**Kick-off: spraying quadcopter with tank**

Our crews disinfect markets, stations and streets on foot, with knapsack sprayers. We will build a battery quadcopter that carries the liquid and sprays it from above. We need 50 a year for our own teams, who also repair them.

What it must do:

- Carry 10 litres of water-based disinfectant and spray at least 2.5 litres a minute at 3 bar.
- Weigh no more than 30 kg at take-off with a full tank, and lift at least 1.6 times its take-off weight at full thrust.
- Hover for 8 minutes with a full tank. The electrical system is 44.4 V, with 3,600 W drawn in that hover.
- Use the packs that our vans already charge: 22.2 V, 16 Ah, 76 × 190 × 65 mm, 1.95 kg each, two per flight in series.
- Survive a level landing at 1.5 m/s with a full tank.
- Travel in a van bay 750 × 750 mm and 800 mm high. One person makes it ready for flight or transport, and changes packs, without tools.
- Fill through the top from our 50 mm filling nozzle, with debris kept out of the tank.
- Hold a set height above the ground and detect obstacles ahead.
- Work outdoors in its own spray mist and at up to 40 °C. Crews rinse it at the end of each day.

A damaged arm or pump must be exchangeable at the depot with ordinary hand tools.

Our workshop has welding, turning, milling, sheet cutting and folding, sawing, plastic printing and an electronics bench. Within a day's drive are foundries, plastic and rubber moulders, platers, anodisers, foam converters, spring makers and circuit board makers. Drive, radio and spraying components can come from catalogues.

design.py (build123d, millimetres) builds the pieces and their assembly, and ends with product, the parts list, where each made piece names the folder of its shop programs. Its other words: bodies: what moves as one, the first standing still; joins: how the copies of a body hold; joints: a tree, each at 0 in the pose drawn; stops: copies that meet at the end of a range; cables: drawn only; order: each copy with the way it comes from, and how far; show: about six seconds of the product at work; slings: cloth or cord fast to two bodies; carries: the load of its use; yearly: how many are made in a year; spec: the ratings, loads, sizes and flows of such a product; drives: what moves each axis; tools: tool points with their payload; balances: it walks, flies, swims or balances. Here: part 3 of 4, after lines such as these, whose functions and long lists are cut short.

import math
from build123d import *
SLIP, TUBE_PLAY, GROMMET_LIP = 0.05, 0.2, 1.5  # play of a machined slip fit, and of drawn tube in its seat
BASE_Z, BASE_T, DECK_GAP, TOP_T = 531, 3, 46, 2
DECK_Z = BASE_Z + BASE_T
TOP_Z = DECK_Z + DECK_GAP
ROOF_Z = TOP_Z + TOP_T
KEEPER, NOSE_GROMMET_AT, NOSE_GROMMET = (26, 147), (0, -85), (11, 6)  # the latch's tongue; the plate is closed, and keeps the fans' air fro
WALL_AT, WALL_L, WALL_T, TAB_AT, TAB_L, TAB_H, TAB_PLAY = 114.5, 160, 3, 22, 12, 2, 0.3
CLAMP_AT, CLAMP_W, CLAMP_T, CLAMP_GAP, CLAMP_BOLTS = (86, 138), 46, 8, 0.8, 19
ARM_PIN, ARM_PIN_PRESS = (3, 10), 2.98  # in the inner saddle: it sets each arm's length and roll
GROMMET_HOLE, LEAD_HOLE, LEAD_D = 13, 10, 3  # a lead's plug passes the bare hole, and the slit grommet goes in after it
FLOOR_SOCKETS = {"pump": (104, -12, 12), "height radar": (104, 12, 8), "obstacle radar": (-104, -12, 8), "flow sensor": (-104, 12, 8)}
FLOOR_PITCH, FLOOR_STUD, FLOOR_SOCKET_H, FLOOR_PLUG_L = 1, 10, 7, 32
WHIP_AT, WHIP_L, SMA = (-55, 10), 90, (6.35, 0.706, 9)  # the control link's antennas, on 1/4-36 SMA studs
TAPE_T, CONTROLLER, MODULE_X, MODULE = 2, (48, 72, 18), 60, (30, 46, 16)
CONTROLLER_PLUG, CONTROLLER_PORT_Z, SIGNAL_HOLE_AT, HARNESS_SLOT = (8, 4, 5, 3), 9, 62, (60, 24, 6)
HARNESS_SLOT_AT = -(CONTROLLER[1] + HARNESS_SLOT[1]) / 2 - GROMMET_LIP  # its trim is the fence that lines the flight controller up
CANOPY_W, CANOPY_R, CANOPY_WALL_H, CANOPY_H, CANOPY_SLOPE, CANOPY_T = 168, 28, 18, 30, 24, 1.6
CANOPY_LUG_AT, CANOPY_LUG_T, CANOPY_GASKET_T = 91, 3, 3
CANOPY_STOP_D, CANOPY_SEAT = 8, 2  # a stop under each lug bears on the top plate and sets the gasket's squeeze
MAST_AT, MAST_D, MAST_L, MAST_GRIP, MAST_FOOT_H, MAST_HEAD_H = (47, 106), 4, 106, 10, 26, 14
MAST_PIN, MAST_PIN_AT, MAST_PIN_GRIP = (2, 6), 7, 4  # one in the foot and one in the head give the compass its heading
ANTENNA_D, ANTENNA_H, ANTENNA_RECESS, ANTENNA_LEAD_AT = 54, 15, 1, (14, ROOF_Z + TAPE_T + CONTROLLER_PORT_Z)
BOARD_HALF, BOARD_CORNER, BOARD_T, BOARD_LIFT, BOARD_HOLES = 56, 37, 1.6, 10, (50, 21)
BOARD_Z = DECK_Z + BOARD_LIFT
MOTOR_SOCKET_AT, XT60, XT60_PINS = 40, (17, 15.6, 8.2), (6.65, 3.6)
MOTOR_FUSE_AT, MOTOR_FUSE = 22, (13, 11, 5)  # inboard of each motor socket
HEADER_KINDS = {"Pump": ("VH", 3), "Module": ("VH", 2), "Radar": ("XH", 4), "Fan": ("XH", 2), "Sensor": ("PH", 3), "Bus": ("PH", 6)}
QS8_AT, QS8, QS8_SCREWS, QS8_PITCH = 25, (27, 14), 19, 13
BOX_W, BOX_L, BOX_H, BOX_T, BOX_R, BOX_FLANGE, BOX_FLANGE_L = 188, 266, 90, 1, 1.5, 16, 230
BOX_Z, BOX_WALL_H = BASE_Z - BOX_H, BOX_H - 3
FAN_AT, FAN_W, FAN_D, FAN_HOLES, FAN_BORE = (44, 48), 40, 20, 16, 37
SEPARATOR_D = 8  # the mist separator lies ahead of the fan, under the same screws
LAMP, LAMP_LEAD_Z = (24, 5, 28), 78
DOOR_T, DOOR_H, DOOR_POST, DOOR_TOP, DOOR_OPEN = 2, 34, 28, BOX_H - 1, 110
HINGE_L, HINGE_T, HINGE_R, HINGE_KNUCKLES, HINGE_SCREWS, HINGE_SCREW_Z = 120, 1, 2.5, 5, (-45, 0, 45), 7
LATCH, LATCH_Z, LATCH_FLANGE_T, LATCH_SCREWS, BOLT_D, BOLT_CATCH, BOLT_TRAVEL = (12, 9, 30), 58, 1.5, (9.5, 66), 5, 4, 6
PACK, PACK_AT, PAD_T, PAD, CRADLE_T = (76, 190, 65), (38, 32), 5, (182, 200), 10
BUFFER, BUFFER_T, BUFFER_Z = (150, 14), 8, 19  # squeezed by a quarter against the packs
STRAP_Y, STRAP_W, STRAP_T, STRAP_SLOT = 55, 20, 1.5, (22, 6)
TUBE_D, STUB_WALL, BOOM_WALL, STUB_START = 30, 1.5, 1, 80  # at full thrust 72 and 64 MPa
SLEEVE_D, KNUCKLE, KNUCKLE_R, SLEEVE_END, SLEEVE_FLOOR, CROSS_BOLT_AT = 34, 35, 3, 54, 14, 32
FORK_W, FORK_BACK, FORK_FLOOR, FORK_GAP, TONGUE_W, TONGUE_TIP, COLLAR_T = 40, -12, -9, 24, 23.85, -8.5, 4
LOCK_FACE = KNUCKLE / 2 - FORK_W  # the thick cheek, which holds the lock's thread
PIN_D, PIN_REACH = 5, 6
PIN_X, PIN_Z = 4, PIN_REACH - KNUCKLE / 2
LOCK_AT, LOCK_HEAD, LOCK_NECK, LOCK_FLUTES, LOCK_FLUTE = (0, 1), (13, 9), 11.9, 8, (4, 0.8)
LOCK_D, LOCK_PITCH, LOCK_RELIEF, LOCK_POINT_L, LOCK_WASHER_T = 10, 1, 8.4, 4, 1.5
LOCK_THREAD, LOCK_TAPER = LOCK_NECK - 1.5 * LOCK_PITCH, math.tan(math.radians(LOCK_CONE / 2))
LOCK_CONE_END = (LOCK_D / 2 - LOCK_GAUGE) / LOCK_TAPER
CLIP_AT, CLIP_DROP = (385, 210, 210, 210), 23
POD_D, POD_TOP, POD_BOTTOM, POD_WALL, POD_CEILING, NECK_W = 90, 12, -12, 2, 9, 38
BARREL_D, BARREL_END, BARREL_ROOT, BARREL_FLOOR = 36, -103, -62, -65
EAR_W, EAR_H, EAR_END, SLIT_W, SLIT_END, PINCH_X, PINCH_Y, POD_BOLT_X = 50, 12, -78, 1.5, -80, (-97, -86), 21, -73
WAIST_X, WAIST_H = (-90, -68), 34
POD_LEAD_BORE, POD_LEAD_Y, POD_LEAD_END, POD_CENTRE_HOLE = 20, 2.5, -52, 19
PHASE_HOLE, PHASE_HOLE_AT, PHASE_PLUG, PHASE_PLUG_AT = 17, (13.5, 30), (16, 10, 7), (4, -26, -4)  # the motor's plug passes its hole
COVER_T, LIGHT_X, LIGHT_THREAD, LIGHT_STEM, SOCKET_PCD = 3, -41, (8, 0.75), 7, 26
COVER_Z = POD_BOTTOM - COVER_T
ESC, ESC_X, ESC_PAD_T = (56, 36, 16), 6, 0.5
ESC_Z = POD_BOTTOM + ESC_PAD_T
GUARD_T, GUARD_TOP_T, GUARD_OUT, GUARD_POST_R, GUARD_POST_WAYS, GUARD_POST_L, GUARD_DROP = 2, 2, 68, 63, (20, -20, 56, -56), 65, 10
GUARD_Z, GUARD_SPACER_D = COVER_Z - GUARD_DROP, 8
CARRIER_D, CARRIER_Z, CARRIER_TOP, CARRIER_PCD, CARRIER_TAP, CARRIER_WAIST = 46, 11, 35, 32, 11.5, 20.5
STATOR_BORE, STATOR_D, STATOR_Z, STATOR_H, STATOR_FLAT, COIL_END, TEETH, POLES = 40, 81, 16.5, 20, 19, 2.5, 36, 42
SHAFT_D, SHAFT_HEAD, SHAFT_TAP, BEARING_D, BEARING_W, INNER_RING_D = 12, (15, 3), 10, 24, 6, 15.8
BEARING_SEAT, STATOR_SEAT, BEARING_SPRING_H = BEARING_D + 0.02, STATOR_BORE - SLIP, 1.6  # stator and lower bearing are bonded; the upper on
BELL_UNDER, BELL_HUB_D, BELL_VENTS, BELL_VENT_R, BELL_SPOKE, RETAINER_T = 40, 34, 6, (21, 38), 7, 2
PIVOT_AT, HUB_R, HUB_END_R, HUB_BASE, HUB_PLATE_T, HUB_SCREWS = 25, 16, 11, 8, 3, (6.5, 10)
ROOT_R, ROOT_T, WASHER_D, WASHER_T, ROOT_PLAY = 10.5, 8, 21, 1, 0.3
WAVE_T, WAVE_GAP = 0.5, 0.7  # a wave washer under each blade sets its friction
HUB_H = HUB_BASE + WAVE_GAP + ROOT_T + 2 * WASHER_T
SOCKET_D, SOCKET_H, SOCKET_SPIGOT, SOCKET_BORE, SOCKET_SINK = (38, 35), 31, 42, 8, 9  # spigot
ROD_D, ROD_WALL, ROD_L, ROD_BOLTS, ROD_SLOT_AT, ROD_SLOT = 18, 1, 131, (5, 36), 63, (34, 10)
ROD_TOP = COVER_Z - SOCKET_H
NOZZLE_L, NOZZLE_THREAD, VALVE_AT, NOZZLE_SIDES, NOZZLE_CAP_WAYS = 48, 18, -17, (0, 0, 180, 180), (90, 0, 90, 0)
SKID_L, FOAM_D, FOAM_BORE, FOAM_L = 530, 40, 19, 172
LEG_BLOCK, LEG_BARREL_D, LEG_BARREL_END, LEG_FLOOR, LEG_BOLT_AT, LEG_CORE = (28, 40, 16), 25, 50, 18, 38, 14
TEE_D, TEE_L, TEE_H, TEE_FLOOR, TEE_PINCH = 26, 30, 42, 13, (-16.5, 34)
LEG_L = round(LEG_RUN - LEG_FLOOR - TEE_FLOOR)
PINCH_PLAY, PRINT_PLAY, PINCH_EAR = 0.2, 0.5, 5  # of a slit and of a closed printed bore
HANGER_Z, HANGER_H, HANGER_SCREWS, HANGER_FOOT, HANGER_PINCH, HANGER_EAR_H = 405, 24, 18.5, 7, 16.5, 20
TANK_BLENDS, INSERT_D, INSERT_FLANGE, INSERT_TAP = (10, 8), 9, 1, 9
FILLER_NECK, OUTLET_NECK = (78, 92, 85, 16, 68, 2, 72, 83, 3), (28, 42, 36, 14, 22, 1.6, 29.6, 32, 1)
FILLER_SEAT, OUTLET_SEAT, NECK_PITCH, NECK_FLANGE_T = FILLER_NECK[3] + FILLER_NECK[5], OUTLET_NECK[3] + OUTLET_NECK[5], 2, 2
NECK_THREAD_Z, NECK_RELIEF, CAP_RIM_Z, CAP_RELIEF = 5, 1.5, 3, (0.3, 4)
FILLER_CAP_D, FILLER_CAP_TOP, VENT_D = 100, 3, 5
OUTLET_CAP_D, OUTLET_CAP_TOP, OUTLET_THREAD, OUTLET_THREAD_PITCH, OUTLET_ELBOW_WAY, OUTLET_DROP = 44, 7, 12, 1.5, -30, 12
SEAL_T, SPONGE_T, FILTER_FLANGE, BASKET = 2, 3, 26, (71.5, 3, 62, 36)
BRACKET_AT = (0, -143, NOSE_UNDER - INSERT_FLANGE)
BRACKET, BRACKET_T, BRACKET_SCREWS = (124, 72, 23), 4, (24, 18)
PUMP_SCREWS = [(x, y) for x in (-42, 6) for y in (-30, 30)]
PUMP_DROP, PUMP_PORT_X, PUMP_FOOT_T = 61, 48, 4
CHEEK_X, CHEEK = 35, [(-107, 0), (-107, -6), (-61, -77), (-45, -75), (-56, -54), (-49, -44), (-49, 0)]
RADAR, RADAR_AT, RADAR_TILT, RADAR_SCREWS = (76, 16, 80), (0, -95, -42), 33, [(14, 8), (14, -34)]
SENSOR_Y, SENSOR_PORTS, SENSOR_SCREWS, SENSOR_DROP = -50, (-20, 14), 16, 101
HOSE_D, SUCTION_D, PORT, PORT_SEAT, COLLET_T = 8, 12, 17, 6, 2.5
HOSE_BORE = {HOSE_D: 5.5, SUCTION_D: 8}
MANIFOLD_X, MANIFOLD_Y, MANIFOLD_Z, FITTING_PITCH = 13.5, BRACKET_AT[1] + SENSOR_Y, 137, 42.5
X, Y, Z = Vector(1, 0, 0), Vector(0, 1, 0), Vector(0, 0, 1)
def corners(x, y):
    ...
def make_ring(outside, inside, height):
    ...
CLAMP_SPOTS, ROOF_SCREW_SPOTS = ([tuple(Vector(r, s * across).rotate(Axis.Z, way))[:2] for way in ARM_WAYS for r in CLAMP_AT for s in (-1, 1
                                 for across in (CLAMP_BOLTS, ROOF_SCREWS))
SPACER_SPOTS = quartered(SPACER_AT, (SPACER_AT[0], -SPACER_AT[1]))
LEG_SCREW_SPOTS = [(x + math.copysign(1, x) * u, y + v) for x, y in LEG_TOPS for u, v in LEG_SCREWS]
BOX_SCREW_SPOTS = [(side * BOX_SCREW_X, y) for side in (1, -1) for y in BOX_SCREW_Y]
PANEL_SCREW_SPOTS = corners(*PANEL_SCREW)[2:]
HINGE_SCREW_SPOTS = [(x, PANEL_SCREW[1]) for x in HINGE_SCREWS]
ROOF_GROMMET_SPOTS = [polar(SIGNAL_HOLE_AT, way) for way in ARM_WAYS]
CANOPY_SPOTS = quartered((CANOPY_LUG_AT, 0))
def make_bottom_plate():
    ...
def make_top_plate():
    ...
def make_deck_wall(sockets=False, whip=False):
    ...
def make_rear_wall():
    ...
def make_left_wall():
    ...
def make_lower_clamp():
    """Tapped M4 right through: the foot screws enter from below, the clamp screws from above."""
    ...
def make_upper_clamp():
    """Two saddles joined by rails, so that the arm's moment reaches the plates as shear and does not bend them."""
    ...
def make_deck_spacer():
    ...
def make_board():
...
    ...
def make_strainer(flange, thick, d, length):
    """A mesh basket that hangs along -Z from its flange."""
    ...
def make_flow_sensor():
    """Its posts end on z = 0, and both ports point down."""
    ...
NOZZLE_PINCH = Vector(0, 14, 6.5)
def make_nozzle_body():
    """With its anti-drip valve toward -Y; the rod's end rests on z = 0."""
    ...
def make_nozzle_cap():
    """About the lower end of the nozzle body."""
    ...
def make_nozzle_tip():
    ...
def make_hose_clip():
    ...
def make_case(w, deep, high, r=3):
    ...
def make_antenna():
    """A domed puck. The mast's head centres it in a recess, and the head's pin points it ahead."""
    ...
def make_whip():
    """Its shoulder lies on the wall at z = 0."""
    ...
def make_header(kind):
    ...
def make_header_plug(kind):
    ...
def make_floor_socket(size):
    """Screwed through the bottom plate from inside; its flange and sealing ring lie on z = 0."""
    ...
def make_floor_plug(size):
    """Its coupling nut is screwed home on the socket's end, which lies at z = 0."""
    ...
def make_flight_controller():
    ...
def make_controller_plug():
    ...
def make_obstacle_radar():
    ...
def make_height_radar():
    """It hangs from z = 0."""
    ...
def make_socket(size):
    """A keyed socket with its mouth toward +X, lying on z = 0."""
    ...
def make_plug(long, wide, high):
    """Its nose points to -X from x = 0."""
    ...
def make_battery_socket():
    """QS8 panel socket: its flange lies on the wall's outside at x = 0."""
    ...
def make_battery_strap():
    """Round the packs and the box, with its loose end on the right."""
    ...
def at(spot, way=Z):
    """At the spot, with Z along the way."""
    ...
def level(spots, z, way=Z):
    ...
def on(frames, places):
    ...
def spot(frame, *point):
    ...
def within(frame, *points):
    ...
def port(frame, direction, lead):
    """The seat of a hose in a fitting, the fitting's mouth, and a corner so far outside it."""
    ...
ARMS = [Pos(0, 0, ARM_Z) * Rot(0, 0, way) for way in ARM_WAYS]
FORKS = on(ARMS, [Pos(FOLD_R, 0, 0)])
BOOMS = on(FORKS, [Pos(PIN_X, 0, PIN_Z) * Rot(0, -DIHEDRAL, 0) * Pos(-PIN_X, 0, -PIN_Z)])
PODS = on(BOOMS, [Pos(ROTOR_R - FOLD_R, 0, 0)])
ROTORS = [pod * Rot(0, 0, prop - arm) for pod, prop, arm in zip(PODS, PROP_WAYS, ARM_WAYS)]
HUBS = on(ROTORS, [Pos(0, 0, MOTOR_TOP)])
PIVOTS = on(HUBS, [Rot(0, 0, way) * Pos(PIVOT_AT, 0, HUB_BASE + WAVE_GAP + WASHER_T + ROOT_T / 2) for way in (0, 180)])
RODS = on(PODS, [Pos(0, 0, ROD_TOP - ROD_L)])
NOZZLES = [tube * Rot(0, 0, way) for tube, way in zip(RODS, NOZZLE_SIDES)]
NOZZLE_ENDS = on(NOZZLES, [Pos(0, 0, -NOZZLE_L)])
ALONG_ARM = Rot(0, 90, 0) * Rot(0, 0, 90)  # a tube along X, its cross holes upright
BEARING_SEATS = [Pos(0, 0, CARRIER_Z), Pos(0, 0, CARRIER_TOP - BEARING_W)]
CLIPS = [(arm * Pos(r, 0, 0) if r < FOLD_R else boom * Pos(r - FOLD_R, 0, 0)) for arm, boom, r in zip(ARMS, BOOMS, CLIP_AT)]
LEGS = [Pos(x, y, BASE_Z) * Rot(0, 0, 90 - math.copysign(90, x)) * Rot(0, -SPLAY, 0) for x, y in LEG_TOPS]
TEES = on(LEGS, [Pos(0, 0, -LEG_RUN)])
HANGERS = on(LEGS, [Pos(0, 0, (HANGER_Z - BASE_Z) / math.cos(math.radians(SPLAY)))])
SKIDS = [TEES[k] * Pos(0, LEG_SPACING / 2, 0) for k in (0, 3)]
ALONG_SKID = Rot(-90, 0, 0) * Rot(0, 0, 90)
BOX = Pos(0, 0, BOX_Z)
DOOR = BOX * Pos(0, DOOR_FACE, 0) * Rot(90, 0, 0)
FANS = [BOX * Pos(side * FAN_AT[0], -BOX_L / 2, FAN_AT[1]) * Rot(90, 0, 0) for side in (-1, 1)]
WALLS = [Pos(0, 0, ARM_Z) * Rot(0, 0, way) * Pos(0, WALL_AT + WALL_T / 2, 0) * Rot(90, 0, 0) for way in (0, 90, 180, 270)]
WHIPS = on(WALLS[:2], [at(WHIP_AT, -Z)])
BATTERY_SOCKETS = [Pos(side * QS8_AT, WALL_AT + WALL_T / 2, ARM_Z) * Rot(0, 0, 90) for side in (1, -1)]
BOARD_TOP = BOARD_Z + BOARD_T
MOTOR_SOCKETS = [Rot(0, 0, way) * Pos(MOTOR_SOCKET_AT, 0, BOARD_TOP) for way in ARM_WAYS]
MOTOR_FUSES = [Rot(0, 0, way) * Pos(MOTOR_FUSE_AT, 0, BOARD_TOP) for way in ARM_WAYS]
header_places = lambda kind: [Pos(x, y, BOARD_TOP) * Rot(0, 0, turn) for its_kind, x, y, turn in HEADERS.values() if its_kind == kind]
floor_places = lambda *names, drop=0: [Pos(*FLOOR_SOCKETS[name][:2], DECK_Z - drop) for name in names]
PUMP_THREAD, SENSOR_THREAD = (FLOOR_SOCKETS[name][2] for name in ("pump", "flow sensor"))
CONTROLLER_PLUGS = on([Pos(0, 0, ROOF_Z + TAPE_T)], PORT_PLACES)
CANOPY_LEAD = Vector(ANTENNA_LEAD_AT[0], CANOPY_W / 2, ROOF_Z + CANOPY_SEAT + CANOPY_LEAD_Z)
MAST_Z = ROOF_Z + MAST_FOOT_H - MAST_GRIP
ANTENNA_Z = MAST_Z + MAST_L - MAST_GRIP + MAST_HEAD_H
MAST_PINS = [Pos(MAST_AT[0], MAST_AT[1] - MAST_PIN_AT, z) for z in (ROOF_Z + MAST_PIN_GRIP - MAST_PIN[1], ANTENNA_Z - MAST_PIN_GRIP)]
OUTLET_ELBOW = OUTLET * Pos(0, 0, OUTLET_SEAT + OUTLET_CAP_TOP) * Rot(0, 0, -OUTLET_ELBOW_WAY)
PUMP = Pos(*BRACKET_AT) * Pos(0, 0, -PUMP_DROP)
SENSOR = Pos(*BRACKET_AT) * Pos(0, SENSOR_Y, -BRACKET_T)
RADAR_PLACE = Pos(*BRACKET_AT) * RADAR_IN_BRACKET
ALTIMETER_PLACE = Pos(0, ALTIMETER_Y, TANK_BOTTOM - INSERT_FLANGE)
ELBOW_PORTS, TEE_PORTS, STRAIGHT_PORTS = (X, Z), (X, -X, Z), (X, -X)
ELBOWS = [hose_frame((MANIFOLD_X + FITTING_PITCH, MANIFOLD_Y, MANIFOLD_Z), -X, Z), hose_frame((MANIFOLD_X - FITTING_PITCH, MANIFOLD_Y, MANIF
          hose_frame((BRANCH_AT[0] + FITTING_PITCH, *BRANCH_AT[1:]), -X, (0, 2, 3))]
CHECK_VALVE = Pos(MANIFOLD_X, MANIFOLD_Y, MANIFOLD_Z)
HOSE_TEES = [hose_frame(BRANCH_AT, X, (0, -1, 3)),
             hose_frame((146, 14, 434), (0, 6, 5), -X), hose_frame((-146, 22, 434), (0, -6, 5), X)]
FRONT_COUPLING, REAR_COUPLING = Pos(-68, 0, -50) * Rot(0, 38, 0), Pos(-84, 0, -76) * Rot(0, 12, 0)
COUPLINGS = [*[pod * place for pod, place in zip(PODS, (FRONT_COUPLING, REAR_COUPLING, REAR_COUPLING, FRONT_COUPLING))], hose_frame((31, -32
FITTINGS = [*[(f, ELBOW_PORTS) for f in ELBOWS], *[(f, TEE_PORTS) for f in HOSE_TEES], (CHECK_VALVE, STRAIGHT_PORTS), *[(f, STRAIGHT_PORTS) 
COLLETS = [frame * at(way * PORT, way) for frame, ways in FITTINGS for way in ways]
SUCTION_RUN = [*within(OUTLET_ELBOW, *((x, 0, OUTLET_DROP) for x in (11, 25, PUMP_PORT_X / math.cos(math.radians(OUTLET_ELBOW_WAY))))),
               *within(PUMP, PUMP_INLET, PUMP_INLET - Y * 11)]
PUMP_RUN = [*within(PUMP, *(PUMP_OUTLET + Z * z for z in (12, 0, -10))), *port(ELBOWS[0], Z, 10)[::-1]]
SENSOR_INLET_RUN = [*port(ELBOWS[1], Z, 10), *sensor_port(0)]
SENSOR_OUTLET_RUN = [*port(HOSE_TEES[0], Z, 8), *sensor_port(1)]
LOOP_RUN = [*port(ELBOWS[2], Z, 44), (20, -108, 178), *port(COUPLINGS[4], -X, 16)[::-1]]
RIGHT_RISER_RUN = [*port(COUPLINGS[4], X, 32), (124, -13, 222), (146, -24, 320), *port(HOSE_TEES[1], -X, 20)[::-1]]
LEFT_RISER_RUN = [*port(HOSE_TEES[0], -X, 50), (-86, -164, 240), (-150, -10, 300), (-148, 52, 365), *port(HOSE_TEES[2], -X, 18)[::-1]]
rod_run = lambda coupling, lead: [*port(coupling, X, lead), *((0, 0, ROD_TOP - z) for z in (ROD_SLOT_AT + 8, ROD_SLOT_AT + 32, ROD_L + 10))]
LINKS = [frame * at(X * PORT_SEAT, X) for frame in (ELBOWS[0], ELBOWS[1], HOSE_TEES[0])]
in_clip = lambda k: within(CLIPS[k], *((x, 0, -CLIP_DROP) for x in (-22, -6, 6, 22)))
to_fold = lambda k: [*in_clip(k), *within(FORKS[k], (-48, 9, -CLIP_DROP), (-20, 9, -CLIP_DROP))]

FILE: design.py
FEED_RUNS = [[*port(HOSE_TEES[2], Z, 30), (-20, -80, 434.5), (20, -150, 437), (90, -160, 444), (160, -175, 490), spot(FORKS[0], -10, 9, -36), spot(BOOMS[0], 35, 9, -28), *in_clip(0),
              spot(BOOMS[0], 255, 0, -CLIP_DROP)],
             [*port(HOSE_TEES[1], X, 10), (106, 68, 466), (104, 118, 492), *to_fold(1), *within(BOOMS[1], (45, 9, -32), (120, 4, -44))],
             [*port(HOSE_TEES[1], Z, 40), (0, 110, 434), (-90, 121, 434), (-124, 124, 434), (-118, 124, 495), *to_fold(2), *within(BOOMS[2], (45, 9, -32), (120, 4, -44))],
             [*port(HOSE_TEES[2], X, 10), (-106, -34, 466), (-104, -105, 490), *to_fold(3), *within(BOOMS[3], (45, 9, -CLIP_DROP), (255, 0, -CLIP_DROP))]]
feed_run = lambda k: [*FEED_RUNS[k], *port(COUPLINGS[k], -X, 18)[::-1]]

if __name__ == "__main__":
    def put(piece, places):
        return [place * piece for place in places]

    locknut, clinch_nut = make_nut(3, 5.5, 2.4, 1.6), make_clinch_nut()
    assembly = Compound(children=[
        Pos(0, 0, BASE_Z) * make_bottom_plate(),  # Bottom plate-1
        Pos(0, 0, TOP_Z) * make_top_plate(),  # Top plate-1
        *put(make_deck_wall(), WALLS[2:]),  # Deck wall
        WALLS[0] * make_rear_wall(),  # Rear wall-1
        WALLS[1] * make_left_wall(),  # Left wall-1
        *put(make_whip(), WHIPS),  # Link antenna
        *put(make_nut(SMA[0], 8, 2), on(WHIPS, [at(-Z * WALL_T, -Z)])),  # Antenna nut
        *put(make_lower_clamp(), on(ARMS, [Pos(r, 0, 0) * ALONG_ARM for r in CLAMP_AT])),  # Lower clamp
        *put(make_pin(*ARM_PIN), on(ARMS, [Pos(CLAMP_AT[0], 0, -DECK_GAP / 2)])),  # Arm pin
        *put(make_upper_clamp(), on(ARMS, [Pos(sum(CLAMP_AT) / 2, 0, 0) * Rot(180, 0, 0) * ALONG_ARM])),  # Upper clamp
        *put(make_screw("sunk", 4, 10), level(CLAMP_SPOTS, BASE_Z, -Z)),  # Clamp foot screw
        *put(make_screw("cap", 4, 30), level(CLAMP_SPOTS, TOP_Z)),  # Clamp screw
        *put(make_screw("button", 4, 8), level(ROOF_SCREW_SPOTS, ROOF_Z)),  # Roof screw
        *put(make_deck_spacer(), level(SPACER_SPOTS, DECK_Z)),  # Deck spacer
        *put(make_screw("sunk", 3, 10), level(SPACER_SPOTS, BASE_Z, -Z)),  # Spacer foot screw
        *put(make_screw("button", 3, 8), level(SPACER_SPOTS, ROOF_Z)),  # Spacer top screw
        Pos(*NOSE_GROMMET_AT, BASE_Z) * make_floor_grommet(),  # Floor grommet-1
        *put(make_floor_socket(PUMP_THREAD), floor_places("pump")),  # Pump socket
        *put(make_floor_plug(PUMP_THREAD), floor_places("pump", drop=FLOOR_STUD)),  # Pump plug
        *put(make_floor_socket(SENSOR_THREAD), floor_places("height radar", "obstacle radar")),  # Radar socket
        *put(make_floor_plug(SENSOR_THREAD), floor_places("height radar", "obstacle radar", drop=FLOOR_STUD)),  # Radar plug
        *put(make_floor_socket(SENSOR_THREAD), floor_places("flow sensor")),  # Sensor socket
        *put(make_floor_plug(SENSOR_THREAD), floor_places("flow sensor", drop=FLOOR_STUD)),  # Sensor plug
        *put(make_grommet(TOP_T, GROMMET_HOLE, GROMMET_HOLE - 2 * GROMMET_LIP), level(ROOF_GROMMET_SPOTS, TOP_Z)),  # Roof grommet
        Pos(0, HARNESS_SLOT_AT, TOP_Z) * make_edge_trim(*HARNESS_SLOT, TOP_T),  # Roof trim-1
        Pos(0, 0, BOARD_Z) * make_board(),  # Distribution board-1
        *put(make_board_post(), level(corners(*BOARD_HOLES), DECK_Z)),  # Board post
        *put(make_screw("sunk", 3, 8), level(corners(*BOARD_HOLES), BASE_Z, -Z)),  # Post screw
        *put(make_screw("button", 3, 5), level(corners(*BOARD_HOLES), BOARD_TOP)),  # Board screw
        *put(make_socket(XT60), MOTOR_SOCKETS),  # Motor socket
        *put(make_slab(*MOTOR_FUSE, 1), MOTOR_FUSES),  # Motor fuse
        *put(make_plug(12, *XT60[1:]), on(MOTOR_SOCKETS, [Pos(XT60[0] / 2, 0, XT60[2] / 2)])),  # Motor plug
        *put(make_header("Pump"), header_places("Pump")),  # Pump header
        *put(make_header_plug("Pump"), header_places("Pump")),  # Pump header plug
        *put(make_header("Module"), header_places("Module")),  # Module header
        *put(make_header_plug("Module"), header_places("Module")),  # Module header plug
        *put(make_header("Radar"), header_places("Radar")),  # Radar header
        *put(make_header_plug("Radar"), header_places("Radar")),  # Radar header plug
        *put(make_header("Fan"), header_places("Fan")),  # Fan header
        *put(make_header_plug("Fan"), header_places("Fan")),  # Fan header plug
        *put(make_header("Sensor"), header_places("Sensor")),  # Sensor header
        *put(make_header_plug("Sensor"), header_places("Sensor")),  # Sensor header plug
        *put(make_header("Bus"), header_places("Bus")),  # Bus header
        *put(make_header_plug("Bus"), header_places("Bus")),  # Bus header plug
        *put(make_battery_socket(), BATTERY_SOCKETS),  # Battery socket
        *put(make_plug(22, *QS8), on(BATTERY_SOCKETS, [Pos(8, 0, 0)])),  # Battery plug
        *put(make_screw("button", 3, 12), on(BATTERY_SOCKETS, [at((3, s * QS8_SCREWS, 0), X) for s in (-1, 1)])),  # Socket screw
        *put(locknut, on(BATTERY_SOCKETS, [at((-WALL_T, s * QS8_SCREWS, 0), -X) for s in (-1, 1)])),  # Socket nut
        Pos(0, 0, ROOF_Z) * make_case(*CONTROLLER[:2], TAPE_T, 1),  # Damping pad-1
        Pos(0, 0, ROOF_Z + TAPE_T) * make_flight_controller(),  # Flight controller-1
        *put(make_controller_plug(), CONTROLLER_PLUGS),  # Controller plug
        Pos(MODULE_X, 0, ROOF_Z) * make_case(*MODULE),  # Power module-1
        Pos(-MODULE_X, 0, ROOF_Z) * make_case(*MODULE),  # Receiver-1
        Pos(0, 0, ROOF_Z) * make_canopy_gasket(),  # Canopy gasket-1
        Pos(0, 0, ROOF_Z + CANOPY_SEAT) * make_canopy(),  # Canopy-1
        at(CANOPY_LEAD, -Y) * make_grommet(CANOPY_T, LEAD_HOLE, LEAD_D),  # Canopy grommet-1
        *put(clinch_nut, level(CANOPY_SPOTS, TOP_Z, -Z)),  # Canopy nut
        *put(make_screw("cap", 3, 10), level(CANOPY_SPOTS, ROOF_Z + CANOPY_SEAT + CANOPY_LUG_T)),  # Canopy screw
        Pos(*MAST_AT, ROOF_Z) * make_mast_foot(),  # Mast foot-1
        at((*MAST_AT, TOP_Z), -Z) * make_screw("button", 4, 8),  # Mast screw-1
        Pos(*MAST_AT, MAST_Z) * make_mast(),  # Mast-1
        Pos(*MAST_AT, ANTENNA_Z - MAST_HEAD_H) * make_mast_head(),  # Mast head-1
        *put(make_pin(MAST_PIN[0] + 0.04, MAST_PIN[1]), MAST_PINS),  # Mast pin
        Pos(*MAST_AT, ANTENNA_Z - ANTENNA_RECESS) * make_antenna(),  # Antenna-1

        BOX * make_battery_box(),  # Battery box-1
        BOX * make_front_panel(),  # Front panel-1
        DOOR * make_battery_door(),  # Battery door-1
        BOX * make_hinge_leaf(fixed=True),  # Box leaf-1
        BOX * make_hinge_leaf(fixed=False),  # Door leaf-1
        BOX * make_latch(),  # Latch case-1
        BOX * make_latch_bolt(),  # Latch bolt-1
        *put(clinch_nut, on([DOOR], level(DOOR_SCREW_SPOTS, DOOR_T))),  # Door nut
        *put(make_screw("button", 3, 5), on([DOOR], level(DOOR_SCREW_SPOTS[:3], -HINGE_T, -Z) + level(DOOR_SCREW_SPOTS[3:], -LATCH_FLANGE_T, -Z))),  # Door screw

        *put(clinch_nut, level(HINGE_SCREW_SPOTS, BOX_Z + BOX_T)),  # Hinge nut
        *put(make_screw("button", 3, 5), level(HINGE_SCREW_SPOTS, BOX_Z - HINGE_T, -Z)),  # Hinge screw
        BOX * at((0, -BOX_L / 2, LAMP_LEAD_Z), Y) * make_grommet(BOX_T, LEAD_HOLE, LEAD_D),  # Lamp grommet-1
        *put(clinch_nut, level(BOX_SCREW_SPOTS + PANEL_SCREW_SPOTS, BASE_Z - BOX_T, -Z) + level(PANEL_SCREW_SPOTS, BOX_Z + 2 * BOX_T)),  # Box nut
        *put(make_screw("button", 3, 8), level(BOX_SCREW_SPOTS + PANEL_SCREW_SPOTS, DECK_Z) + level(PANEL_SCREW_SPOTS, BOX_Z, -Z)),  # Box screw
        *put(make_fan_frame(), FANS),  # Fan frame
        *put(make_fan_wheel(), FANS),  # Fan wheel
        *put(make_mist_separator(), on(FANS, [Pos(0, 0, FAN_D)])),  # Mist separator
        *put(make_screw("button", 3, 35), [BOX * at((x, -BOX_L / 2 - FAN_D - SEPARATOR_D, z), -Y) for x, z in FAN_SCREW_SPOTS]),  # Fan screw
        *put(locknut, [BOX * at((x, BOX_T - BOX_L / 2, z), Y) for x, z in FAN_SCREW_SPOTS]),  # Fan nut
        BOX * Pos(0, -BOX_L / 2, FAN_AT[1]) * Rot(90, 0, 0) * make_case(LAMP[0], LAMP[2], LAMP[1], 1.5),  # Status lamp-1
        BOX * Pos(0, 0, BOX_T) * make_battery_pad(),  # Battery pad-1
        BOX * Pos(0, 0, BOX_T + PAD_T) * make_battery_cradle(),  # Battery cradle-1
        DOOR * Pos(0, BUFFER_Z, DOOR_T) * make_door_buffer(),  # Door buffer-1
        *put(make_case(*PACK, 4), [BOX * Pos(side * PACK_AT[0], PACK_AT[1], BOX_T + PAD_T) for side in (1, -1)]),  # Battery pack
        BOX * Pos(0, STRAP_Y, 0) * make_battery_strap(),  # Battery strap-1

        *put(make_inner_tube(), on(ARMS, [Pos(STUB_START, 0, 0) * ALONG_ARM])),  # Inner tube
        *put(make_fold_fork(), FORKS),  # Fold fork
        *put(make_pin(PIN_D, FORK_W), on(FORKS, [at((PIN_X, LOCK_FACE, PIN_Z), Y)])),  # Fold pin
        *put(make_lock_screw(), on(FORKS, [at((LOCK_AT[0], -TONGUE_W / 2, LOCK_AT[1]), -Y)])),  # Lock screw
        *put(make_lock_washer(), on(FORKS, [at((LOCK_AT[0], LOCK_FACE, LOCK_AT[1]), -Y)])),  # Lock washer
        *put(make_window_bush(SLEEVE_FLOOR + FORK_FLOOR), on(FORKS, [Pos(-SLEEVE_FLOOR, 0, 0)])),  # Fork bush
        *put(make_screw("cap", 3, 45), on(FORKS, [Pos(-CROSS_BOLT_AT, 0, SLEEVE_D / 2)])),  # Fork bolt
        *put(locknut, on(FORKS, [at((-CROSS_BOLT_AT, 0, -SLEEVE_D / 2), -Z)])),  # Fork nut
        *put(make_hose_clip(), CLIPS),  # Hose clip
        *put(make_fold_tongue(), BOOMS),  # Fold tongue
        *put(make_window_bush(SLEEVE_FLOOR - COLLAR_X), on(BOOMS, [Pos(COLLAR_X, 0, 0)])),  # Tongue bush
        *put(make_screw("cap", 3, 45), on(BOOMS, [Pos(CROSS_BOLT_AT, 0, SLEEVE_D / 2)])),  # Tongue bolt
        *put(locknut, on(BOOMS, [at((CROSS_BOLT_AT, 0, -SLEEVE_D / 2), -Z)])),  # Tongue nut
        *put(make_outer_tube(), on(BOOMS, [Pos(SLEEVE_FLOOR, 0, 0) * ALONG_ARM])),  # Outer tube

        *put(make_motor_pod(), PODS),  # Motor pod
        *put(make_lead_bush(), on(PODS, [at((BARREL_FLOOR, POD_LEAD_Y, 0), -X)])),  # Pod bush
        *put(make_screw("cap", 3, 12), on(PODS, level(PINCH_SPOTS, EAR_H / 2))),  # Pinch screw
        *put(make_screw("cap", 3, 40), on(PODS, [Pos(POD_BOLT_X, 0, WAIST_H / 2)])),  # Pod bolt
        *put(locknut, on(PODS, [at((POD_BOLT_X, 0, -WAIST_H / 2), -Z)])),  # Pod nut
        *put(make_pod_cover(), on(PODS, [Pos(0, 0, COVER_Z)])),  # Pod cover
        *put(make_screw("button", 3, 8), on(PODS, level(POD_BOSS_SPOTS[2:], COVER_Z, -Z))),  # Cover screw
        *put(make_slab(*ESC[:2], ESC_PAD_T, 4), on(PODS, [Pos(ESC_X, 0, POD_BOTTOM)])),  # Thermal pad
        *put(make_speed_controller(), on(PODS, [Pos(ESC_X, 0, ESC_Z)])),  # Speed controller
        *put(make_phase_plug(), on(PODS, [Pos(*PHASE_PLUG_AT)])),  # Phase plug
        *put(make_arm_light(), on(PODS, [at((LIGHT_X, 0, COVER_Z), -Z)])),  # Arm light
        *put(make_guard_spacer(), on(PODS, level(POD_BOSS_SPOTS[:2], GUARD_Z))),  # Guard spacer
        *put(make_guard_bottom(), on(PODS, [Pos(0, 0, GUARD_Z - GUARD_T)])),  # Guard bottom
        *put(make_screw("button", 3, 20), on(PODS, level(POD_BOSS_SPOTS[:2], GUARD_Z - GUARD_T, -Z))),  # Guard screw
        *put(make_guard_post(), on(PODS, level(GUARD_POST_SPOTS, GUARD_Z))),  # Guard post
        *put(make_guard_top(), on(PODS, [Pos(0, 0, GUARD_Z + GUARD_POST_L)])),  # Guard top
        *put(make_screw("button", 3, 8), on(PODS, level(GUARD_POST_SPOTS, GUARD_Z - GUARD_T, -Z))),  # Post foot screw
        *put(make_screw("button", 3, 8), on(PODS, level(GUARD_POST_SPOTS, GUARD_Z + GUARD_POST_L + GUARD_TOP_T))),  # Post top screw

        *put(make_stator_carrier(), PODS),  # Stator carrier
        *put(make_screw("button", 4, 12), on(PODS, level(CARRIER_SPOTS, POD_CEILING, -Z))),  # Carrier screw
        *put(make_stator(), on(PODS, [Pos(0, 0, STATOR_Z)])),  # Stator
        *put(make_ring(BEARING_D, INNER_RING_D + 0.1, BEARING_W), on(PODS, BEARING_SEATS)),  # Bearing outer ring
        *put(make_ring(INNER_RING_D, SHAFT_D, BEARING_W), on(PODS, BEARING_SEATS)),  # Bearing inner ring
        *put(make_ring(BEARING_D - 0.4, CARRIER_WAIST, BEARING_SPRING_H), on(PODS, [BEARING_SEATS[1] * Pos(0, 0, -BEARING_SPRING_H)])),  # Bearing spring
        *put(make_bearing_spacer(), on(ROTORS, [Pos(0, 0, CARRIER_Z + BEARING_W)])),  # Bearing spacer
        *put(make_motor_shaft(), ROTORS),  # Motor shaft
        *put(make_shaft_retainer(), on(ROTORS, [Pos(0, 0, CARRIER_Z - RETAINER_T)])),  # Shaft retainer
        *put(make_screw("button", 5, 10), on(ROTORS, [at(Z * (CARRIER_Z - RETAINER_T), -Z)])),  # Retainer screw
        *put(make_motor_bell(), ROTORS),  # Motor bell
        *put(make_magnet_ring(), ROTORS),  # Magnet ring
        *put(make_propeller_hub(), HUBS),  # Propeller hub
        *put(make_hub_plate(), on(HUBS, [Pos(0, 0, HUB_H)])),  # Hub plate
        *put(make_screw("cap", 3, 30), on(HUBS, level(corners(*HUB_SCREWS), HUB_H + HUB_PLATE_T))),  # Hub screw
        *put(make_screw("button", 6, 16), on(PIVOTS, [Pos(0, 0, ROOT_T / 2 + WASHER_T + HUB_PLATE_T)])),  # Blade bolt
        *put(make_friction_washer(), on(PIVOTS, [Pos(0, 0, -ROOT_T / 2 - WASHER_T), Pos(0, 0, ROOT_T / 2)])),  # Friction washer
        *put(make_ring(20, 10.5, WAVE_T), on(PIVOTS, [Pos(0, 0, -ROOT_T / 2 - WASHER_T - WAVE_GAP)])),  # Wave washer
        *put(make_blade(-1), PIVOTS[0:2] + PIVOTS[4:6]),  # Clockwise blade
        *put(make_blade(1), PIVOTS[2:4] + PIVOTS[6:8]),  # Anticlockwise blade

        *put(make_nozzle_socket(), on(PODS, [Pos(0, 0, COVER_Z)])),  # Nozzle socket
        *put(make_screw("cap", 3, 25), on(PODS, level(SOCKET_SPOTS, ROD_TOP + SOCKET_SINK, -Z))),  # Nozzle socket screw
        *put(make_drop_rod(), RODS),  # Drop rod
        *put(make_screw("button", 3, 25), on(NOZZLES, [at((0, -ROD_D / 2, ROD_L - z), -Y) for z in ROD_BOLTS])),  # Rod bolt
        *put(locknut, on(NOZZLES, [at((0, ROD_D / 2, ROD_L - z), Y) for z in ROD_BOLTS])),  # Rod nut
        *put(make_nozzle_body(), NOZZLES),  # Nozzle body
        *put(make_screw("button", 3, 16), on(NOZZLES, [at(NOZZLE_PINCH + X * 5, X)])),  # Nozzle screw
        *put(locknut, on(NOZZLES, [at(NOZZLE_PINCH - X * 5, -X)])),  # Nozzle nut
        *put(make_strainer(15, 1, 8, 13), on(NOZZLE_ENDS, [Rot(180, 0, 0)])),  # Nozzle strainer
        *put(make_ring(15, 6, SEAL_T), on(NOZZLE_ENDS, [Pos(0, 0, -2.8)])),  # Nozzle gasket
        *put(make_nozzle_tip(), on(NOZZLE_ENDS, [Pos(0, 0, -4.6)])),  # Nozzle tip
        *put(make_nozzle_cap(), [end * Rot(0, 0, way) for end, way in zip(NOZZLE_ENDS, NOZZLE_CAP_WAYS)]),  # Nozzle cap

        *put(make_leg_socket(), LEGS),  # Leg socket
        *put(make_screw("sunk", 4, 10), level(LEG_SCREW_SPOTS, DECK_Z)),  # Leg socket screw
        *put(make_leg(), on(LEGS, [Pos(0, 0, -LEG_FLOOR - LEG_L)])),  # Leg
        *put(make_screw("button", 3, 30), on(LEGS, [at((0, -LEG_BARREL_D / 2, -LEG_BOLT_AT), -Y)])),  # Leg bolt
        *put(locknut, on(LEGS, [at((0, LEG_BARREL_D / 2, -LEG_BOLT_AT), Y)])),  # Leg nut
        *put(make_skid_tee(), TEES),  # Skid tee
        *put(make_screw("button", 3, 16), on(TEES, [at((TEE_PINCH[0], -PINCH_EAR, TEE_PINCH[1]), -Y)])),  # Tee screw
        *put(locknut, on(TEES, [at((TEE_PINCH[0], PINCH_EAR, TEE_PINCH[1]), Y)])),  # Tee nut
        *put(make_skid(), on(SKIDS, [ALONG_SKID * Pos(0, 0, -SKID_L / 2)])),  # Skid
        *put(make_screw("button", 3, 35), on(TEES, [at(X * (TEE_D / 2 + 1), X)])),  # Skid bolt
        *put(locknut, on(TEES, [at(-X * (TEE_D / 2 + 1), -X)])),  # Skid nut
        *put(make_foam_sleeve(), on(SKIDS, [ALONG_SKID * Pos(0, 0, z) for z in (-SKID_L / 2, SKID_L / 2 - FOAM_L)])),  # Foam sleeve
        *put(make_tank_clamp(), HANGERS),  # Tank clamp
        *put(make_screw("button", 3, 16), on(HANGERS, [at((HANGER_PINCH, -PINCH_EAR, 0), -Y)])),  # Tank clamp screw
        *put(locknut, on(HANGERS, [at((HANGER_PINCH, PINCH_EAR, 0), Y)])),  # Tank clamp nut

        make_tank(),  # Tank-1
        *put(make_tank_insert(), [at(spot, way) for spot, way in TANK_INSERTS]),  # Tank insert
        *put(make_screw("button", 4, 16), [at(spot + way * (INSERT_FLANGE + HANGER_FOOT), way) for spot, way in SIDE_INSERTS]),  # Tank screw
        *put(make_screw("button", 4, 12), [at(spot + way * (INSERT_FLANGE + BRACKET_T), way) for spot, way in NOSE_INSERTS + BELLY_INSERTS]),  # Bracket screw
        FILLER * make_filler_neck(),  # Filler neck-1
        FILLER * Pos(0, 0, FILLER_NECK[3] - FILLER_NECK[8]) * make_strainer(*BASKET),  # Filler strainer-1
        FILLER * Pos(0, 0, FILLER_SEAT - SPONGE_T) * make_filler_gasket(),  # Filler gasket-1
        FILLER * make_filler_cap(),  # Filler cap-1
        FILLER * Pos(0, 0, FILLER_SEAT + FILLER_CAP_TOP) * make_vent_valve(),  # Vent valve-1
        OUTLET * make_outlet_neck(),  # Outlet neck-1
        OUTLET * Pos(0, 0, OUTLET_SEAT - SEAL_T) * make_outlet_gasket(),  # Outlet gasket-1
        OUTLET * Pos(0, 0, OUTLET_NECK[3] - OUTLET_NECK[8]) * make_strainer(FILTER_FLANGE, OUTLET_NECK[5] + OUTLET_NECK[8], 20, 38),  # Outlet filter-1
        OUTLET * make_outlet_cap(),  # Outlet cap-1
        OUTLET_ELBOW * make_outlet_elbow(),  # Outlet elbow-1
        Pos(*BRACKET_AT) * make_pump_bracket(),  # Pump bracket-1
        *put(make_heat_insert(), on([Pos(*BRACKET_AT)], level(PUMP_SCREWS, -BRACKET[2], -Z))),  # Pump insert
        PUMP * make_pump(),  # Pump-1
        PUMP * make_pump_rotor(),  # Pump rotor-1
        *put(make_screw("button", 4, 10), on([Pos(*BRACKET_AT)], level(PUMP_SCREWS, -BRACKET[2] - PUMP_FOOT_T, -Z))),  # Pump screw
        SENSOR * make_flow_sensor(),  # Flow sensor-1
        *put(make_screw("button", 3, 10), on([SENSOR], level([(-SENSOR_SCREWS, 0), (SENSOR_SCREWS, 0)], BRACKET_T))),  # Sensor screw
        RADAR_PLACE * make_obstacle_radar(),  # Obstacle radar-1
        *put(make_screw("button", 3, 10), on([RADAR_PLACE], [at((s * (CHEEK_X + BRACKET_T), y, z), X * s) for s in (1, -1) for y, z in RADAR_SCREWS])),  # Radar screw
        ALTIMETER_PLACE * make_height_radar(),  # Height radar-1
        *put(make_fitting(*ELBOW_PORTS), ELBOWS),  # Hose elbow
        *put(make_fitting(*TEE_PORTS), HOSE_TEES),  # Hose tee
        CHECK_VALVE * make_fitting(*STRAIGHT_PORTS),  # Check valve-1
        *put(make_fitting(*STRAIGHT_PORTS), COUPLINGS),  # Hose coupling
        *put(make_collet(), COLLETS),  # Collet
        make_hose(SUCTION_RUN, SUCTION_D),  # Suction hose-1
        make_hose(PUMP_RUN),  # Pump hose-1
        *put(make_ring(HOSE_D, HOSE_BORE[HOSE_D], FITTING_PITCH - 2 * PORT_SEAT), LINKS),  # Link hose
        make_hose(SENSOR_INLET_RUN),  # Sensor inlet hose-1
        make_hose(SENSOR_OUTLET_RUN),  # Sensor outlet hose-1
        make_hose(LOOP_RUN),  # Loop hose-1
        make_hose(RIGHT_RISER_RUN),  # Right riser hose-1
        make_hose(LEFT_RISER_RUN),  # Left riser hose-1
        make_hose(feed_run(0)),  # Front right feed hose-1
        make_hose(feed_run(1)),  # Rear right feed hose-1
        make_hose(feed_run(2)),  # Rear left feed hose-1
        make_hose(feed_run(3)),  # Front left feed hose-1
        *put(make_hose(rod_run(FRONT_COUPLING, 22)), PODS[::3]),  # Front rod hose
        *put(make_hose(rod_run(REAR_COUPLING, 36)), PODS[1:3]),  # Rear rod hose
    ])


# ================================================================ product
BLACK, RED, BLACK_PLASTIC, WHITE_PLASTIC, HOSE = "#26272a anodised", "#c0281e anodised", "#232325 plastic", "#f1efe8 plastic", "#e6e8dc plastic"
ALLOY, HARD_ALLOY, SHEET, STAINLESS, ACETAL = "aluminium 6061-T6", "aluminium 7075-T6", "aluminium 5052-H32", "stainless steel 303", "acetal (POM)"


def made(material, finish, *names, **more):
    return {name: {"folder": name.lower().replace(" ", "_"), "material": material, "finish": finish, **more} for name in names}


def standard(size, *names, **more):
    return {name: {"bought": size, **more} for name in names}


def stainless(size, *names):
    return standard(size + " stainless", *names, finish="stainless steel", material="stainless steel 304")


def unit(name, sold_as, finish, material, grams, *threads, **more):
    return {name: {"bought": sold_as, "finish": finish, "material": material, "grams": grams, **({"threads": list(threads)} if threads else {}), **more}}


def hoses(d, *names):
    return {name: {"bought": f"polyurethane hose {d} x {HOSE_BORE[d]}, cut to length", "finish": HOSE, "material": "TPU", "tube": d} for name in names}


def thread(male, d, pitch, start, end):
    return {"male": male, "d": d, "pitch": pitch, "from": list(start), "to": list(end)}


def neck_thread(neck, male):
    return [thread(male, neck[2], NECK_PITCH, Z * (NECK_THREAD_Z if male else CAP_RIM_Z), Z * (neck[3] if male else neck[3] + neck[5] - CAP_RELIEF[1]))]


def round_connector(name, size, rating):
    """A panel socket after IEC 61076-2, and the plug that is moulded on its unit's lead."""
    return {**unit(f"{name} socket", f"M{size} panel socket with leads, {rating}, IP67", "nickel", "brass C360", size / 2, thread(True, size, FLOOR_PITCH, Z * 0, -Z * FLOOR_STUD)),
            **unit(f"{name} plug", f"M{size} cable plug, {rating}, IP67", BLACK_PLASTIC, "PA6", size / 2, thread(False, size, FLOOR_PITCH, Z * 0, Z * (FLOOR_STUD - BASE_T - 1)))}


def board_connector(kind):
    family, poles = HEADER_KINDS[kind]
    rating = {"VH": 10, "XH": 3, "PH": 2}[family]
    return {**unit(f"{kind} header", f"JST {family} header, {poles} pins, {rating} A", WHITE_PLASTIC, "PA6", 0.5),
            **unit(f"{kind} header plug", f"JST {family} plug, {poles} pins, {rating} A", WHITE_PLASTIC, "PA6", 0.5)}


CORNER_NAMES = ("front right", "rear right", "rear left", "front left")
FEED_HOSES = [f"{corner.capitalize()} feed hose" for corner in CORNER_NAMES]
HINGE_UNIT, LATCH_UNIT = f"stainless piano hinge {HINGE_L} x 35 x {HINGE_T}", f"spring bolt latch {BOLT_D} mm with knob, return spring 5 N"
MOTOR_KIT = "frameless outrunner motor kit 8120, 100 rpm/V, 44.4 V 1500 W, 2000 W peak"
PUMP_UNIT = "brushless motor with diaphragm pump 44.4 V 60 W, 5 L/min, 3.5 bar, IP67"
FAN_UNIT = "brushless motor fan 40 x 40 x 20, 12 V 1.5 W"
pieces = {
    **made(ALLOY, BLACK, "Bottom plate", threads=[thread(False, size, FLOOR_PITCH, (x, y, 0), (x, y, BASE_T)) for x, y, size in FLOOR_SOCKETS.values()]),
    **made(ALLOY, BLACK, "Top plate", "Lower clamp", "Upper clamp", "Deck spacer", "Mast foot", "Inner tube", "Outer tube", "Fold tongue",
           "Motor pod", "Pod cover", "Guard top", "Guard bottom", "Guard post", "Guard spacer", "Stator carrier", "Motor bell", "Propeller hub",
           "Hub plate", "Drop rod", "Skid"),
    **made(ALLOY, BLACK, "Fold fork", threads=[thread(False, LOCK_D, LOCK_PITCH, (LOCK_AT[0], LOCK_FACE, LOCK_AT[1]), (LOCK_AT[0], -FORK_GAP / 2, LOCK_AT[1]))]),
    **made(HARD_ALLOY, BLACK, "Mast", "Leg"),
    **made(ALLOY, RED, "Leg socket", "Mast head"),
    **made(SHEET, BLACK, "Battery box", "Front panel", "Battery door"),
    **made(STAINLESS, "stainless steel", "Motor shaft", "Bearing spacer", "Shaft retainer"),
    **made(STAINLESS, "stainless steel", "Lock screw", threads=[thread(True, LOCK_D, LOCK_PITCH, Z * LOCK_CONE_END, Z * LOCK_THREAD)]),
    **made("ASA", BLACK_PLASTIC, "Deck wall", "Rear wall", "Left wall"),
    **made("PA12", BLACK_PLASTIC, "Canopy", "Skid tee", "Tank clamp"),
    **made("PA12", WHITE_PLASTIC, "Pump bracket"),
    **made(ACETAL, BLACK_PLASTIC, "Friction washer", "Nozzle socket"),
    **made("rubber EPDM", "black rubber", "Outlet gasket", "Lock washer"),
    **made("foam", "black rubber", "Canopy gasket"),
    **made("foam", "#38383b rubber", "Foam sleeve", "Battery pad", "Battery cradle", "Door buffer", "Filler gasket"),
    **made("HDPE", WHITE_PLASTIC, "Tank"),
    **made("HDPE", WHITE_PLASTIC, "Filler neck", threads=neck_thread(FILLER_NECK, True)),
    **made("HDPE", WHITE_PLASTIC, "Outlet neck", threads=neck_thread(OUTLET_NECK, True)),
    **made("PP", BLACK_PLASTIC, "Filler cap", threads=neck_thread(FILLER_NECK, False)),
    **made("PP", WHITE_PLASTIC, "Outlet cap", threads=neck_thread(OUTLET_NECK, False)),
    **made("FR4", "black plastic", "Distribution board"),
    **stainless("ISO10642 M4x10", "Clamp foot screw", "Leg socket screw"),
    **stainless("ISO10642 M3x10", "Spacer foot screw"),
    **stainless("ISO10642 M3x8", "Post screw"),
    **stainless("ISO7380 M3x5", "Board screw", "Door screw", "Hinge screw"),
    **stainless("ISO7380 M3x8", "Spacer top screw", "Box screw", "Cover screw", "Post foot screw", "Post top screw"),
    **stainless("ISO7380 M3x10", "Sensor screw", "Radar screw"),
    **stainless("ISO7380 M3x12", "Socket screw"),
    **stainless("ISO7380 M3x16", "Nozzle screw", "Tee screw", "Tank clamp screw"),
    **stainless("ISO7380 M3x20", "Guard screw"),
    **stainless("ISO7380 M3x25", "Rod bolt"),
    **stainless("ISO7380 M3x30", "Leg bolt"),
    **stainless("ISO7380 M3x35", "Fan screw", "Skid bolt"),
    **stainless("ISO7380 M4x8", "Mast screw", "Roof screw"),
    **stainless("ISO7380 M4x10", "Pump screw"),
    **stainless("ISO7380 M4x12", "Carrier screw", "Bracket screw"),
    **stainless("ISO7380 M4x16", "Tank screw"),
    **stainless("ISO7380 M5x10", "Retainer screw"),
    **stainless("ISO7380 M6x16", "Blade bolt"),
    **stainless("ISO4762 M3x10", "Canopy screw"),
    **stainless("ISO4762 M3x12", "Pinch screw"),
    **stainless("ISO4762 M3x25", "Nozzle socket screw"),
    **stainless("ISO4762 M3x30", "Hub screw"),
    **stainless("ISO4762 M3x40", "Pod bolt"),
    **stainless("ISO4762 M3x45", "Fork bolt", "Tongue bolt"),
    **stainless("ISO4762 M4x30", "Clamp screw"),
    **stainless("ISO10511 M3", "Socket nut", "Fan nut", "Fork nut", "Tongue nut", "Pod nut", "Rod nut", "Nozzle nut", "Leg nut",
               "Tee nut", "Skid nut", "Tank clamp nut"),
    **standard("CLINCH M3", "Canopy nut", "Box nut", "Door nut", "Hinge nut", finish="stainless steel", material="stainless steel 304"),
    **standard("INSERT M4x6", "Pump insert"),
    **stainless("ISO2338 3x10", "Arm pin"),
    **stainless("DIN137 M10", "Wave washer"),
    **unit("Fold pin", "hardened stainless dowel ISO 8734 C1, 5 m6 x 40", "stainless steel", "stainless steel 420", 6.1),  # 15 kN in double shear; a dropped arm gives 6
    **unit("Mast pin", "stainless spring pin ISO 8752, 2 x 6", "stainless steel", "stainless spring steel 301", 0.1),
    **unit("Bearing spring", "wave spring for a 24 mm bearing seat, free height 3, 65 N at 1.6", "stainless steel", "stainless spring steel 301", 0.4),
    **unit("Box leaf", HINGE_UNIT, "stainless steel", "stainless steel 304", 26),
    **unit("Door leaf", HINGE_UNIT, "stainless steel", "stainless steel 304", 18),
    **unit("Latch case", LATCH_UNIT, BLACK_PLASTIC, "PA6-GF30", 5),
    **unit("Latch bolt", LATCH_UNIT, "stainless steel", "stainless steel 304", 8),
    **standard("BEARING 6901", "Bearing outer ring", "Bearing inner ring"),
    **unit("Board post", "hexagon standoff M3 x 10", "brass", "brass C360", 1.2, thread(False, 3, 0.5, Z * 0, Z * BOARD_LIFT)),
    **unit("Tank insert", "spin-weld tank insert with blind brass core M4", WHITE_PLASTIC, "HDPE", 2, thread(False, 4, 0.7, Z * INSERT_FLANGE, -Z * INSERT_TAP)),
    **unit("Floor grommet", "slit push-in cable grommet 6 x 11 x 3", "black rubber", "rubber EPDM", 0.5),
    **unit("Roof grommet", "cable grommet 10 x 13 x 2", "black rubber", "rubber EPDM", 0.5),
    **unit("Canopy grommet", "slit cable grommet 3 x 10 x 1.6", "black rubber", "rubber EPDM", 0.5),
    **unit("Lamp grommet", "slit cable grommet 3 x 10 x 1", "black rubber", "rubber EPDM", 0.5),
    **unit("Roof trim", "edge trim for 2 mm sheet, cut to length", "black rubber", "rubber EPDM", 2.5),
    **unit("Fork bush", "self-adhesive polyurethane anti-chafe tape 0.5 x 5, cut to length", BLACK_PLASTIC, "TPU", 0.2),
    **unit("Tongue bush", "self-adhesive polyurethane anti-chafe tape 0.5 x 4, cut to length", BLACK_PLASTIC, "TPU", 0.1),
    **unit("Pod bush", "nylon cable bush 20 x 5", BLACK_PLASTIC, "PA6", 0.4),
    **unit("Stator", MOTOR_KIT, "copper", "electrical steel M270-35A", 385),
    **unit("Magnet ring", MOTOR_KIT, "#26272a paint", "mild steel S235", 162),
    **unit("Clockwise blade", "folding propeller blade 29 x 11 CW, carbon-filled nylon", "#303236 plastic", "PA6-GF30", 62),
    **unit("Anticlockwise blade", "folding propeller blade 29 x 11 CCW, carbon-filled nylon", "#303236 plastic", "PA6-GF30", 62),
    **unit("Speed controller", "potted sensorless speed controller 12S 80 A, with MT60 motor socket", BLACK, ALLOY, 70),
    **unit("Phase plug", "MT60 three-pole plug 60 A", "#e8b41e plastic", "PA6", 4),

    **unit("Thermal pad", "double-sided adhesive thermal pad 0.5 mm, 1.5 W/mK", "#9a9ca0 rubber", "silicone", 2),
    **unit("Arm light", "LED navigation light 5 V 0.5 W, M8 x 0.75 stem", "#4fe07a plastic", "PC", 5, thread(True, *LIGHT_THREAD, Z * 0, -Z * LIGHT_STEM)),
    **unit("Fan frame", FAN_UNIT, BLACK_PLASTIC, "PBT-GF30", 20),
    **unit("Fan wheel", FAN_UNIT, "#2f9fc9 plastic", "PBT-GF30", 8),
    **unit("Mist separator", "fan filter 40 x 40 x 8 with rinsable foam pad, 45 pores an inch", BLACK_PLASTIC, "ABS", 6),
    **unit("Pump", PUMP_UNIT, BLACK_PLASTIC, "PA6-GF30", 300),
    **unit("Pump rotor", PUMP_UNIT, "steel", "steel C45", 88),
    **unit("Flow sensor", "turbine flow sensor 5 V, 0.3 to 6 L/min", BLACK_PLASTIC, "PP", 45, *[thread(False, 3, 0.5, (x, 0, 0), (x, 0, -9)) for x in (-SENSOR_SCREWS, SENSOR_SCREWS)]),
    **unit("Hose elbow", "push-in elbow 8 mm", BLACK_PLASTIC, "PP", 6),
    **unit("Hose tee", "push-in tee 8 mm", BLACK_PLASTIC, "PP", 8),
    **unit("Hose coupling", "push-in coupling 8 mm", BLACK_PLASTIC, "PP", 5),
    **unit("Check valve", "push-in non-return valve 8 mm", BLACK_PLASTIC, "PP", 7),
    **unit("Collet", "release collet of a push-in fitting 8 mm", "#3f55c8 plastic", ACETAL, 0.5),
    **hoses(SUCTION_D, "Suction hose"),
    **hoses(HOSE_D, "Pump hose", "Link hose", "Sensor inlet hose", "Sensor outlet hose", "Loop hose", "Right riser hose", "Left riser hose", "Front rod hose", "Rear rod hose", *FEED_HOSES),
    **unit("Outlet elbow", "push-in swivel stud elbow M12 x 1.5 to 12 mm, with sealing ring", BLACK_PLASTIC, "PP", 14, thread(True, OUTLET_THREAD, OUTLET_THREAD_PITCH, Z * 0, -Z * OUTLET_CAP_TOP)),
    **unit("Outlet filter", "suction strainer 20 mm, 50 mesh", "stainless steel", "stainless steel 316", 5),
    **unit("Filler strainer", "filler basket strainer 62 mm, 30 mesh", WHITE_PLASTIC, "PP", 12),
    **unit("Vent valve", "duckbill vent valve for a 5 mm hole, opens at 5 mbar", "black rubber", "rubber EPDM", 0.2),
    **unit("Hose clip", "double clip for 30 mm tube and 8 mm hose", BLACK_PLASTIC, "PA6", 2.5),
    **unit("Nozzle body", "nozzle holder for 18 mm rod, with diaphragm anti-drip valve 0.7 bar", BLACK_PLASTIC, "PP", 26, thread(True, NOZZLE_THREAD, 1.5, -Z * NOZZLE_L, Z * (13 - NOZZLE_L))),
    **unit("Nozzle cap", "winged nozzle cap M18 x 1.5", "#12b886 plastic", "PP", 6, thread(False, NOZZLE_THREAD, 1.5, Z * 0, Z * 12)),
    **unit("Nozzle tip", "flat-fan tip 110-02, 0.8 L/min at 3 bar", "#12b886 plastic", "PP", 1),
    **unit("Nozzle gasket", "nozzle gasket 15 x 6 x 2", "black rubber", "rubber EPDM", 0.4),
    **unit("Nozzle strainer", "tip strainer 50 mesh", "stainless steel", "stainless steel 316", 1),
    **unit("Battery pack", "lithium polymer battery 6S 22.2 V 16 Ah 25C, with protection, 200 A fuse and thermistor", "#30343c plastic", "PVC", 1950),
    **unit("Battery strap", "hook-and-loop strap 20 x 650", "#2a2a2c rubber", "fabric", 12, flexible=True),
    **unit("Battery socket", "QS8 panel socket 110 A, 200 A peak", BLACK_PLASTIC, "PA6", 20),
    **unit("Battery plug", "QS8-S anti-spark plug 110 A, 200 A peak", BLACK_PLASTIC, "PA6", 20),
    **unit("Motor socket", "XT60PW-F board socket 60 A", "#e8b41e plastic", "PA6", 4),
    **unit("Motor plug", "XT60 plug 60 A", "#e8b41e plastic", "PA6", 4),
    **unit("Motor fuse", "surface-mount fuse 60 A, 75 V DC", WHITE_PLASTIC, "PBT-GF30", 2),
    **{name: entry for kind in HEADER_KINDS for name, entry in board_connector(kind).items()},
    **round_connector("Pump", PUMP_THREAD, "3 poles, 250 V 4 A"),
    **round_connector("Radar", SENSOR_THREAD, "4 poles, 30 V 3 A"),
    **round_connector("Sensor", SENSOR_THREAD, "3 poles, 60 V 3 A"),
    **unit("Controller plug", "keyed locking plug of the flight controller, 1.25 mm pitch", WHITE_PLASTIC, "PA6", 0.2),
    **unit("Link antenna", "2.4 GHz whip antenna with SMA bulkhead stud and coaxial lead", BLACK_PLASTIC, "ABS", 8, thread(True, *SMA[:2], Z * 0, -Z * SMA[2])),
    **unit("Antenna nut", "SMA bulkhead nut 1/4-36", "brass", "brass C360", 0.4, thread(False, *SMA[:2], Z * 0, Z * 2)),
    **unit("Flight controller", "spraying flight controller 5 V 3 W, with gyroscopes, accelerometers and barometer", BLACK, ALLOY, 87),
    **unit("Damping pad", "double-sided damping foam pad 48 x 72", "#38383b rubber", "foam", 2),
    **unit("Power module", "power module 12S to 5 V 3 A, with voltage sensing", BLACK_PLASTIC, "ABS", 40),
    **unit("Receiver", "2.4 GHz control and telemetry receiver 5 V, with two antenna sockets", BLACK_PLASTIC, "ABS", 22),
    **unit("Antenna", "satellite antenna with compass 5 V", WHITE_PLASTIC, "ASA", 40),
    **unit("Status lamp", "LED status module 5 V 0.5 W", WHITE_PLASTIC, "PC", 10),
    **unit("Obstacle radar", "24 GHz obstacle radar 12 V 2 W", BLACK_PLASTIC, "ASA", 110,
           *[thread(False, 3, 0.5, (s * CHEEK_X, y, z), (s * (CHEEK_X - 7), y, z)) for s in (1, -1) for y, z in RADAR_SCREWS]),
    **unit("Height radar", "24 GHz height radar 12 V 1.5 W", BLACK_PLASTIC, "ASA", 60),
}


def nth(k, *names, each=1):
    """The copies that belong to arm or leg k, which has so many of each piece."""
    return [f"{name}-{k * each + n + 1}" for name in names for n in range(each)]


def every(name, count):
    return nth(0, name, each=count)


QUADS = range(4)
ARM, LOCK, ROTOR = ([f"{kind} {corner}" for corner in CORNER_NAMES] for kind in ("arm", "lock", "rotor"))
FOLD = [f"fold {corner}" for corner in CORNER_NAMES]
BLADE = [f"blade {n + 1} {corner}" for corner in CORNER_NAMES for n in range(2)]
BLADES = [name for k in QUADS for name in nth(k // 2, ("Clockwise blade", "Anticlockwise blade")[k % 2], each=2)]
ROD_HOSES = ["Front rod hose-1", "Rear rod hose-1", "Rear rod hose-2", "Front rod hose-2"]
FEEDS = nth(0, *FEED_HOSES)
HEADER_COPIES, HEADER_PLUGS = ([copy for kind in HEADER_KINDS for copy in every(f"{kind} {part}", len(header_places(kind)))] for part in ("header", "header plug"))
FLOOR_SOCKET_COPIES, FLOOR_PLUG_COPIES = ([f"Pump {part}-1", *every(f"Radar {part}", 2), f"Sensor {part}-1"] for part in ("socket", "plug"))
HOSE_ENDS = {"Suction hose-1": ("Outlet elbow-1", "Pump-1"), "Pump hose-1": ("Pump-1", "Hose elbow-1"), "Link hose-1": ("Hose elbow-1", "Check valve-1"),
             "Link hose-2": ("Check valve-1", "Hose elbow-2"), "Sensor inlet hose-1": ("Hose elbow-2", "Flow sensor-1"),
             "Sensor outlet hose-1": ("Flow sensor-1", "Hose tee-1"), "Link hose-3": ("Hose tee-1", "Hose elbow-3"), "Loop hose-1": ("Hose elbow-3", "Hose coupling-5"),
             "Right riser hose-1": ("Hose coupling-5", "Hose tee-2"), "Left riser hose-1": ("Hose tee-1", "Hose tee-3"),
             **{ROD_HOSES[k]: nth(k, "Hose coupling", "Nozzle body") for k in QUADS},
             **{hose: [f"Hose tee-{n}"] for hose, n in zip(FEEDS, (3, 2, 2, 3))}}
FITTING_NAMES = every("Hose elbow", 3) + every("Hose tee", 3) + ["Check valve-1"] + every("Hose coupling", 5)
COLLET_OWNERS = [name for name, (frame, ways) in zip(FITTING_NAMES, FITTINGS) for _ in ways]
collets = {name: [f"Collet-{n + 1}" for n, owner in enumerate(COLLET_OWNERS) if owner == name] for name in FITTING_NAMES}
